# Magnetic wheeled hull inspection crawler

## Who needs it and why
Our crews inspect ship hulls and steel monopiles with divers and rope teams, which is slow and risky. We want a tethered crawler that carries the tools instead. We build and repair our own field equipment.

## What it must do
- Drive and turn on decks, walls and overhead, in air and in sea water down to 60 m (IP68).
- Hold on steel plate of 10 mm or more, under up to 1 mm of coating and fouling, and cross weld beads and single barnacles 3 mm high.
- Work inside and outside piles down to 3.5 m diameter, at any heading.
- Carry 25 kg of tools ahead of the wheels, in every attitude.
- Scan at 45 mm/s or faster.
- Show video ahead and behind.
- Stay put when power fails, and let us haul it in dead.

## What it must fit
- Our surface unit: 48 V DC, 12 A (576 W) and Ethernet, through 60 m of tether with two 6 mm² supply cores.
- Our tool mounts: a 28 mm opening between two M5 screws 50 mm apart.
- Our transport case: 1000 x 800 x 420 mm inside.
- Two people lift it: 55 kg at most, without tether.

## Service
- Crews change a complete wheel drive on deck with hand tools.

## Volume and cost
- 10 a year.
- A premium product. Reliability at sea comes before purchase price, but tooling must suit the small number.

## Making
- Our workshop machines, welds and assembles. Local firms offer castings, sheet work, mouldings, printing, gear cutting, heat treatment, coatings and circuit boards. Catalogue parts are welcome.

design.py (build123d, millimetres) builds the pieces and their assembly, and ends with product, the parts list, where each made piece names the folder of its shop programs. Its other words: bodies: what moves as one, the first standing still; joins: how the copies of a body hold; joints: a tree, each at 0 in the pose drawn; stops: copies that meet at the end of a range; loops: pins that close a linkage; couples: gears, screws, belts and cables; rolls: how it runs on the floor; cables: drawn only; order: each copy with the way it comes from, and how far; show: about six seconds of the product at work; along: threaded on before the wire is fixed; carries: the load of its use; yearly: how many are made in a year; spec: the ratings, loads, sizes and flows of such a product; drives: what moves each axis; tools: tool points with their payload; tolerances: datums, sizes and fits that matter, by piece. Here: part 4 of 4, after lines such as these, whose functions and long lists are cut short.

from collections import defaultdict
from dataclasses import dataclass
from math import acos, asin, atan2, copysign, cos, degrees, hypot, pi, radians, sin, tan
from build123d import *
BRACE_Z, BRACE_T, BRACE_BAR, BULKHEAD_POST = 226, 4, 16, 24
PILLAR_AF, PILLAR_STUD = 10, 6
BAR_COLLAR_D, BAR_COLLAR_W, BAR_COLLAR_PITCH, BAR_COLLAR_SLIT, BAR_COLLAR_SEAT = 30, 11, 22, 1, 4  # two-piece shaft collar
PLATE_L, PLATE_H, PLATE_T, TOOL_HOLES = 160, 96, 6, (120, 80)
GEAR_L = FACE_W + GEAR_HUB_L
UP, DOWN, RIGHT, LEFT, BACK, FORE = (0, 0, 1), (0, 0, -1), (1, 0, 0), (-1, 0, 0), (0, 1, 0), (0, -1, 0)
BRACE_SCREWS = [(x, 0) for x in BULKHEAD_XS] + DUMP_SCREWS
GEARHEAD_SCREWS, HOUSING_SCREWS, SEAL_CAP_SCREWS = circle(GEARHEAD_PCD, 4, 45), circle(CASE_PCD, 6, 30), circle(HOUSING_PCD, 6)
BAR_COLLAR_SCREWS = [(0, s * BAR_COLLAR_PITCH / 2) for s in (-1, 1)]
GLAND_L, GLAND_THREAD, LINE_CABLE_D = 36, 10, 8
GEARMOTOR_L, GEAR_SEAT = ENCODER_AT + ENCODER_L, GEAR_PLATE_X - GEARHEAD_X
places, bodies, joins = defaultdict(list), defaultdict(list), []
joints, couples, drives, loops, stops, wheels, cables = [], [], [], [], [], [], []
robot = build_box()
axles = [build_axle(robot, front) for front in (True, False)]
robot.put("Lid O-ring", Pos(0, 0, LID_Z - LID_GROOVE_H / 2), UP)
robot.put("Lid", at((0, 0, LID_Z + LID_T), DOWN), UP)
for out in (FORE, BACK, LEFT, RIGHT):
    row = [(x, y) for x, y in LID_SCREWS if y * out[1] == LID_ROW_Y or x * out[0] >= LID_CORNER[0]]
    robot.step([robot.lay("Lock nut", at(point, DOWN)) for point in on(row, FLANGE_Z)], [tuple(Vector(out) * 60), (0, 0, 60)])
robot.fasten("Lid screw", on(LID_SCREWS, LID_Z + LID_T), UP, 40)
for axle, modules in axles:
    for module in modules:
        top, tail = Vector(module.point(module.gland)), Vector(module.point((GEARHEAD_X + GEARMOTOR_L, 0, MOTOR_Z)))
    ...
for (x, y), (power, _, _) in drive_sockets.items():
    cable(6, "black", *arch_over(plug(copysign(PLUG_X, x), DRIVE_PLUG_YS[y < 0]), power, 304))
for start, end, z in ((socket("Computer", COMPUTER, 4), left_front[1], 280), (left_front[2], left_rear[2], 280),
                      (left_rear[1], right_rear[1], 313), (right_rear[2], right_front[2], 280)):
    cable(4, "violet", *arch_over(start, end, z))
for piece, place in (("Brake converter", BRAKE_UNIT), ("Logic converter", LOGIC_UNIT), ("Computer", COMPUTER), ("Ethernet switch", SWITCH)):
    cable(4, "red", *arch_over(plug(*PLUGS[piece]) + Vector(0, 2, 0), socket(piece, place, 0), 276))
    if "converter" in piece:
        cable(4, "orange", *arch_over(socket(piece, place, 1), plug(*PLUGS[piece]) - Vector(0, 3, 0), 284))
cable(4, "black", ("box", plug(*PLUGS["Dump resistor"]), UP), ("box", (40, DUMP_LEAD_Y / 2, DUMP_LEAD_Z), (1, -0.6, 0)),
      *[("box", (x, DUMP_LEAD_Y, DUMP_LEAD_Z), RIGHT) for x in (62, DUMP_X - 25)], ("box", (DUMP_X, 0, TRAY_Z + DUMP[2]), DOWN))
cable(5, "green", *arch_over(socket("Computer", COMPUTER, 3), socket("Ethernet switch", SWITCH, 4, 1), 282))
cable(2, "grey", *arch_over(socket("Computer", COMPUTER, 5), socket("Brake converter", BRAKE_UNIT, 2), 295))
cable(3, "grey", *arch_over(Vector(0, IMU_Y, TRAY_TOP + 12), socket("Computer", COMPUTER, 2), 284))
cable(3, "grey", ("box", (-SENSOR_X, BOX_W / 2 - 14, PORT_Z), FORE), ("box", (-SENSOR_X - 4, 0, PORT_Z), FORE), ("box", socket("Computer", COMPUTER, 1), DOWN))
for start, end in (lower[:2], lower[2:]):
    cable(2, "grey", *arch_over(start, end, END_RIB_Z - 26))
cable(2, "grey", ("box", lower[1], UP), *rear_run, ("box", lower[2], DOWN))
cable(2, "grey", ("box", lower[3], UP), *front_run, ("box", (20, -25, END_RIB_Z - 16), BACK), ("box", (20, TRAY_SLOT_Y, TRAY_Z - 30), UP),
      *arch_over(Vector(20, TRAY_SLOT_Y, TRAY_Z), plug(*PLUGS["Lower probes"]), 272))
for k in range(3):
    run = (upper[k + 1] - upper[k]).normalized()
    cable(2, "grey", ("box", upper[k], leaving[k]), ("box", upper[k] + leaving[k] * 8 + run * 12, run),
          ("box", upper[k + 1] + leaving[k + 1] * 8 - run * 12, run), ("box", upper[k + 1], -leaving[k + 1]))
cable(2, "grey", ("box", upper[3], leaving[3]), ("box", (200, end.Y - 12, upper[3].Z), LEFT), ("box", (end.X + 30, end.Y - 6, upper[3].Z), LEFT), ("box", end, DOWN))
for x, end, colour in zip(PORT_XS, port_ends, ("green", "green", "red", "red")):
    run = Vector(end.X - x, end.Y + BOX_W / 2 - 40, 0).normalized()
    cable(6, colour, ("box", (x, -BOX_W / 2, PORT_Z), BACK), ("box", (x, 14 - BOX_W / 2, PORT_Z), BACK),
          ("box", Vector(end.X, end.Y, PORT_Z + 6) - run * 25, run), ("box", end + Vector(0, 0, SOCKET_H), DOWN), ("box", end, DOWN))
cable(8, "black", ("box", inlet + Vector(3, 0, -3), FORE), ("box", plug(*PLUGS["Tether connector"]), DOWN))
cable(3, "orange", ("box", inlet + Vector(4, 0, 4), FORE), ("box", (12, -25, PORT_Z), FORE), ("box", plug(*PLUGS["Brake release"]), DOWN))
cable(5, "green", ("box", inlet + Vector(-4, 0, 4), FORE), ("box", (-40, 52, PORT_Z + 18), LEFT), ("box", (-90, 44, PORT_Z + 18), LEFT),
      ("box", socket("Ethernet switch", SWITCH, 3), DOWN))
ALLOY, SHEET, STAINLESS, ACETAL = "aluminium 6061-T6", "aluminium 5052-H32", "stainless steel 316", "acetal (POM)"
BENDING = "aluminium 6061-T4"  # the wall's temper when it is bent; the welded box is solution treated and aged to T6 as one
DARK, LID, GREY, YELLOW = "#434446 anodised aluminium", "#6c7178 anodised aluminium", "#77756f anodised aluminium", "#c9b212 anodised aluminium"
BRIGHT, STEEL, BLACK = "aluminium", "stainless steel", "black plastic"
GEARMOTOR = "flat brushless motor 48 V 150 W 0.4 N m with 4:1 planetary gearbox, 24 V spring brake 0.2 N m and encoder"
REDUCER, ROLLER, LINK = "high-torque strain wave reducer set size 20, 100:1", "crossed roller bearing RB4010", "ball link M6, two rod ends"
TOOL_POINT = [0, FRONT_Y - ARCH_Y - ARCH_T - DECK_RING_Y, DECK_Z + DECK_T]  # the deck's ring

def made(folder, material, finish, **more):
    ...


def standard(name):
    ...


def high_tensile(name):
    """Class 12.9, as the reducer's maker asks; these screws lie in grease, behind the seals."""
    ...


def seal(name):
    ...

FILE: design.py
def unit(name, finish, material, grams, **more):
    return {"bought": name, "finish": finish, "material": material, "grams": grams, **more}


def thread(male, d, pitch, z0, z1, x=0, y=0):
    return {"male": male, "d": d, "pitch": pitch, "from": [x, y, z0], "to": [x, y, z1]}


product = {
    "name": "Magnetic wheeled hull inspection crawler",
    "yearly": 10,
    "pieces": {
        "Box wall": made("box_wall", BENDING, DARK),
        "Rear plate": made("rear_plate", ALLOY, DARK),
        "Box floor": made("box_floor", ALLOY, DARK),
        "Box flange": made("box_flange", ALLOY, DARK),
        "Bulkhead": made("bulkhead", ALLOY, DARK),
        "End rib": made("end_rib", ALLOY, DARK),
        "Wall brace": made("wall_brace", ALLOY, DARK, threads=[thread(False, 4, 0.7, 0, BRACE_T, *p) for p in BRACE_SCREWS]),
        "Axle boss": made("axle_boss", ALLOY, DARK),
        "Wall pad": made("wall_pad", ALLOY, DARK),
        "Lid": made("lid", ALLOY, LID),
        "Tray": made("tray", SHEET, BRIGHT),
        "Pillar": made("pillar", ALLOY, BRIGHT, threads=[thread(True, 4, 0.7, -1.5, -PILLAR_STUD)]),
        "Distribution board": made("distribution_board", "FR4", "green plastic"),
        "Front outer arch": made("front_outer_arch", ALLOY, DARK),
        "Front inner arch": made("front_inner_arch", ALLOY, DARK),
        "Rear inner arch": made("rear_inner_arch", ALLOY, DARK),
        "Rear outer arch": made("rear_outer_arch", ALLOY, DARK),
        "Top bridge": made("top_bridge", ALLOY, DARK),
        "Bottom bridge": made("bottom_bridge", ALLOY, DARK),
        "Corner block": made("corner_block", ALLOY, DARK),
        "Front handle": made("front_handle", ALLOY, DARK),
        "Rear handle": made("rear_handle", ALLOY, DARK),
        "Pivot cap": made("pivot_cap", STAINLESS, STEEL),
        "Pivot pin": made("pivot_pin", STAINLESS, STEEL),
        "Pivot bush": made("pivot_bush", ACETAL, BLACK),
        "Pivot washer": made("pivot_washer", ACETAL, BLACK),
        "Roll bush": made("roll_bush", ACETAL, BLACK),
        "Thrust ring": made("thrust_ring", ACETAL, BLACK),
        "Roll pin": made("roll_pin", ALLOY, GREY),
        "Stop sleeve": made("stop_sleeve", ACETAL, BLACK),
        "Balance bar": made("balance_bar", ALLOY, GREY),
        "Bar saddle": made("bar_saddle", ACETAL, BLACK),
        "Saddle cap": made("saddle_cap", ACETAL, BLACK),
        "Deck": made("deck", ALLOY, DARK),
        "Cheek": made("cheek", ALLOY, DARK),
        "Lamp post": made("lamp_post", ALLOY, DARK),
        "Tool plate": made("tool_plate", ALLOY, GREY),
        "Camera strap": made("camera_strap", ALLOY, GREY),
        "Tool shelf": made("tool_shelf", ALLOY, GREY),
        "Gear plate": made("gear_plate", ALLOY, DARK),
        "Gear cover": made("gear_cover", ALLOY, DARK),
        "Skid": made("skid", ACETAL, BLACK),
        "Link lug": made("link_lug", ALLOY, DARK),
        "Transfer gear": made("transfer_gear", "case-hardening steel 16MnCr5", "steel"),
        "Idler gear": made("idler_gear", "case-hardening steel 16MnCr5", "steel"),
        "Input shaft": made("input_shaft", "alloy steel 42CrMo4", "steel"),
        "Can collar": made("can_collar", ALLOY, GREY),
        "Motor can": made("motor_can", ALLOY, YELLOW),
        "Can cap": made("can_cap", ALLOY, YELLOW),
        "Input housing": made("input_housing", ALLOY, DARK),
        "Spline plate": made("spline_plate", ALLOY, DARK),
        "Reducer housing": made("reducer_housing", ALLOY, DARK),
        "Seal cap": made("seal_cap", ALLOY, DARK),
        "Clamp ring": made("clamp_ring", "aluminium 7075-T6", BRIGHT),
        "Output shaft": made("output_shaft", STAINLESS, STEEL),
        "Hub spacer": made("hub_spacer", ALLOY, BRIGHT),
        "Wheel hub": made("wheel_hub", ALLOY, GREY),
        "Pole ring": made("pole_ring", "mild steel S235", "#55534e metal"),
        "Magnet sleeve": made("magnet_sleeve", STAINLESS, "#3c3b39 paint"),
        "Tyre": made("tyre", "rubber NBR", "#5e5c57 rubber"),
        "Wheel cover": made("wheel_cover", ALLOY, "#666460 anodised aluminium"),
        "Left side plate": made("left_side_plate", ALLOY, DARK),
        "Right side plate": made("right_side_plate", ALLOY, DARK),
        "Lid screw": standard("ISO4762 M6x30"),
        "Board screw": standard("ISO4762 M3x8"),
        "Unit screw": standard("ISO4762 M3x8"),
        "Wheel cover screw": standard("ISO4762 M5x30"),
        "Seal cap screw": standard("ISO4762 M3x12"),
        "Flexspline screw": high_tensile("ISO4762 M5x16"),
        "End screw": standard("ISO4762 M3x8"),
        "Spline screw": high_tensile("ISO4762 M3x12"),
        "Housing screw": standard("ISO4762 M4x20"),
        "Gearhead screw": standard("ISO10642 M4x12"),
        "Lug screw": standard("ISO4762 M4x12"),
        "Case screw": standard("ISO4762 M4x20"),
        "Cover screw": standard("ISO4762 M4x12"),
        "Skid screw": standard("ISO4762 M4x16"),
        "Collar screw": standard("ISO4762 M4x12"),
        "Can screw": standard("ISO4026 M4x6"),
        "Hub screw": standard("ISO4762 M5x65"),
        "Centre screw": standard("ISO4762 M6x80"),
        "Side screw": standard("ISO10642 M5x20"),
        "Stop screw": standard("ISO4762 M5x12"),
        "Nose screw": standard("ISO10642 M4x20"),
        "Shelf screw": standard("ISO10642 M4x16"),
        "Post screw": standard("ISO4762 M4x16"),
        "Pivot screw": standard("ISO10642 M5x12"),
        "Block screw": standard("ISO10642 M5x20"),
        "Roll stop": standard("ISO4762 M8x12"),
        "Roll pin screw": standard("ISO4762 M6x25"),
        "Rear arch screw": standard("ISO4762 M6x20"),
        "Stay screw": standard("ISO10642 M6x25"),
        "Box anode screw": standard("ISO4762 M6x20"),
        "Resistor screw": standard("ISO4762 M4x8"),
        "Saddle screw": standard("ISO4762 M5x60"),
        "Anode screw": standard("ISO4762 M5x12"),
        "Bridge screw": standard("ISO10642 M4x12"),
        "Lower link screw": standard("ISO4762 M6x25"),
        "Upper link screw": standard("ISO4762 M6x40"),
        "Tool plate screw": standard("ISO10642 M6x16"),
        "Front handle screw": standard("ISO4762 M6x35"),
        "Rear handle screw": standard("ISO4762 M6x16"),
        "Lock nut": standard("ISO7040 M6"),
        "Eye nut": standard("ISO4032 M10"),
        "Locknut M20": unit("gland locknut M20 x 1.5", STEEL, STAINLESS, 8, threads=[thread(False, 20, 1.5, 0, 4)]),
        "Locknut M16": unit("gland locknut M16 x 1.5", STEEL, STAINLESS, 5, threads=[thread(False, 16, 1.5, 0, 4)]),
        "Locknut M10": unit("bulkhead nut M10 x 1.5", STEEL, STAINLESS, 3, threads=[thread(False, 10, 1.5, 0, 4)]),
        "End washer": unit("large washer 3.2 x 12 x 1", STEEL, STAINLESS, 1),
        "Dowel": standard("ISO2338 4x12"),
        "Frame dowel": standard("ISO2338 6x16"),
        "Pivot clip": {"bought": "DIN6799 12", "material": "stainless spring steel 301", "finish": STEEL},
        "Bar collar": unit("two-piece shaft collar 14 x 30 x 11, tapped half", GREY, ALLOY, 7, threads=[thread(False, 4, 0.7, BAR_COLLAR_SLIT / 2, 9, *p) for p in BAR_COLLAR_SCREWS]),
        "Bar collar cap": unit("two-piece shaft collar 14 x 30 x 11, plain half", GREY, ALLOY, 6),
        "Key": unit("parallel key DIN 6885 A 2 x 2 x 8", "steel", "steel C45", 0.3),
        "Clinch nut": standard("CLINCH M3"),
        "Grommet": unit("oval grommet 60 x 16 for 1.5 mm sheet", "black rubber", "rubber EPDM", 2),
        "Board standoff": standard("STANDOFF M3x8"),
        "Input bearing outer ring": standard("BEARING 6800"),
        "Input bearing inner ring": standard("BEARING 6800"),
        "Idler bearing outer ring": standard("BEARING 688"),
        "Idler bearing inner ring": standard("BEARING 688"),
        "Output bearing outer ring": unit(ROLLER, "steel", "bearing steel 100Cr6", 90),
        "Output bearing inner ring": unit(ROLLER, "steel", "bearing steel 100Cr6", 70),
        "Shaft seal": unit("rotary lip seal 45 x 58 x 7, 10 bar", "black rubber", "rubber NBR", 9),
        "Joint O-ring": seal("ORING 75x2"),
        "Connector O-ring": seal("ORING 23x2"),
        "Port O-ring": seal("ORING 13x2"),
        "Can O-ring": seal("ORING 90x2"),
        "Seal cap O-ring": seal("ORING 62x1.5"),
        "Cover O-ring": unit("O-ring 132 x 2 NBR", "black rubber", "rubber NBR", 2),
        "Lid O-ring": unit("O-ring 430.66 x 3.53 NBR (AS568-283)", "black rubber", "rubber NBR", 17),
        "Line gland": unit("subsea cable gland M16 x 1.5 with O-ring, 10 bar", STEEL, STAINLESS, 65, threads=[thread(True, 16, 1.5, 0, -GLAND_THREAD)]),
        "Port gland": unit("cable gland M20 x 1.5 with O-ring and potted wet-mate socket, 10 bar", "#6a6760 metal", STAINLESS, 55, threads=[thread(True, 20, 1.5, 0, -10)]),
        "Camera gland": unit("subsea cable gland M12 x 1.5 with O-ring, 10 bar", STEEL, STAINLESS, 18, threads=[thread(True, 12, 1.5, 0, -8)]),
        "Tether connector": unit("subsea hybrid bulkhead connector M20, 12 contacts: 2 power 48 V 15 A, 5 screened Ethernet, 5 signal 2 A", STEEL, STAINLESS, 90, threads=[thread(True, 20, 1.5, 0, -16)]),
        "Depth sensor": unit("depth and temperature sensor 30 bar, M10 bulkhead", "red plastic", ALLOY, 10, threads=[thread(True, 10, 1.5, 0, -14)]),
        "Test plug": unit("vacuum test plug, M10 bulkhead", BLACK, ALLOY, 8, threads=[thread(True, 10, 1.5, 0, -14)]),
        "Eye bolt": unit("swivel eye bolt M10 x 25, working load 400 kg in any direction", STEEL, STAINLESS, 110, threads=[thread(True, 10, 1.5, 0, -25)]),
        "Anode": unit("Al-Zn-In disc anode 32 x 7", BRIGHT, "aluminium", 15),
        "Wheel anode": unit("Al-Zn-In disc anode 24 x 6", BRIGHT, "aluminium", 7),
        "Box anode": unit("Al-Zn-In disc anode 40 x 8", BRIGHT, "aluminium", 27),
        "Dump resistor": unit("thick-film power resistor 15 ohm 200 W, SOT-227", BLACK, "PPS-GF40", 30),
        "Camera": unit("subsea IP camera 1080p with ring light, PoE 48 V 4 W", BLACK, ALLOY, 85, threads=[thread(True, 24, 1.5, 0, PLATE_T + 1)]),
        "Servo drive": unit("CANopen servo drive 48 V 5 A, 10 A peak", "#30343a plastic", ALLOY, 85),
        "Brake converter": unit("DC-DC converter 48 V to 24 V 50 W with remote input", BRIGHT, ALLOY, 90),
        "Logic converter": unit("DC-DC converter 48 V to 12 V 50 W", BRIGHT, ALLOY, 90),
        "Computer": unit("embedded computer with CAN and Ethernet, 12 V 10 W", BLACK, ALLOY, 110),
        "Ethernet switch": unit("eight-port PoE Ethernet switch, 48 V 3 W", "#2a4f8f plastic", ALLOY, 90),
        "Inertial sensor": unit("inertial sensor, 5 V 0.3 W", "orange plastic", ALLOY, 15),
        "Leak probe": unit("self-adhesive leak probe", "blue plastic", "ABS", 2),
        "Magnet ring": unit("neodymium ring magnet N48 125.5 x 90 x 16, axially magnetised, epoxy coated", "#3c3b39 paint", "neodymium", 721),
        "Link": unit(LINK, STEEL, STAINLESS, 35),
        "Link ball": unit(LINK, STEEL, STAINLESS, 6),
        "Gearhead": unit(GEARMOTOR, "steel", "steel C45", 170, threads=[thread(False, 4, 0.7, 0, 9, *p) for p in GEARHEAD_SCREWS]),
        "Gearhead output": unit(GEARMOTOR, "steel", "steel C45", 90, threads=[thread(False, 3, 0.5, GEAR_SEAT - GEAR_L + 0.2, GEAR_SEAT + 0.2)]),
        "Motor stator": unit(GEARMOTOR, BLACK, "steel C45", 260),
        "Motor rotor": unit(GEARMOTOR, "steel", "steel C45", 140),
        "Brake": unit(GEARMOTOR, "zinc steel", "steel C45", 85),
        "Brake disc": unit(GEARMOTOR, "steel", "steel C45", 15),
        "Encoder": unit(GEARMOTOR, BLACK, "PA6", 15),
        "Encoder magnet": unit(GEARMOTOR, "steel", "steel C45", 5),
        "Circular spline": unit(REDUCER, "steel", "alloy steel 42CrMo4", 120),
        "Flexspline": unit(REDUCER, "steel", "alloy steel 42CrMo4", 40),
        "Wave generator": unit(REDUCER, "steel", "alloy steel 42CrMo4", 120),
    },
    "tolerances": {"together": [[f"{bridge} bridge", f"{end} {side} arch"] for bridge in ("Top", "Bottom") for end in ("Front", "Rear") for side in ("inner", "outer")]},
    "bodies": dict(bodies),
    "joins": joins,
    "joints": joints,
    "stops": stops,
    "loops": loops,
    "couples": couples,
    "drives": drives,
    "rolls": {"along": list(FORE), "wheels": [w[:2] for w in wheels]},
    "tools": [{"on": "Deck-1", "at": TOOL_POINT, "payload_kg": 25}],
    "cables": cables,
    "order": robot.steps,
    "carries": [{"on": ["Deck-1"], "newtons": 245}],  # the magnets' pull and the water's pressure act besides
    "show": [{"move": {"roll": 150}, "seconds": 3, "steady": True}, {"move": {"roll": 125}, "seconds": 1}, {"move": {"roll": 0}, "seconds": 2.5, "steady": True}],
    "spec": {"grams": 43250, "volts": 48, "watts": 576, "ip": 68,
             "loads": [{"joint": "front right wheel", "newton_metres": 100}, {"on": "Deck-1", "newtons": 245, "way": list(DOWN), "at": TOOL_POINT}]},
}
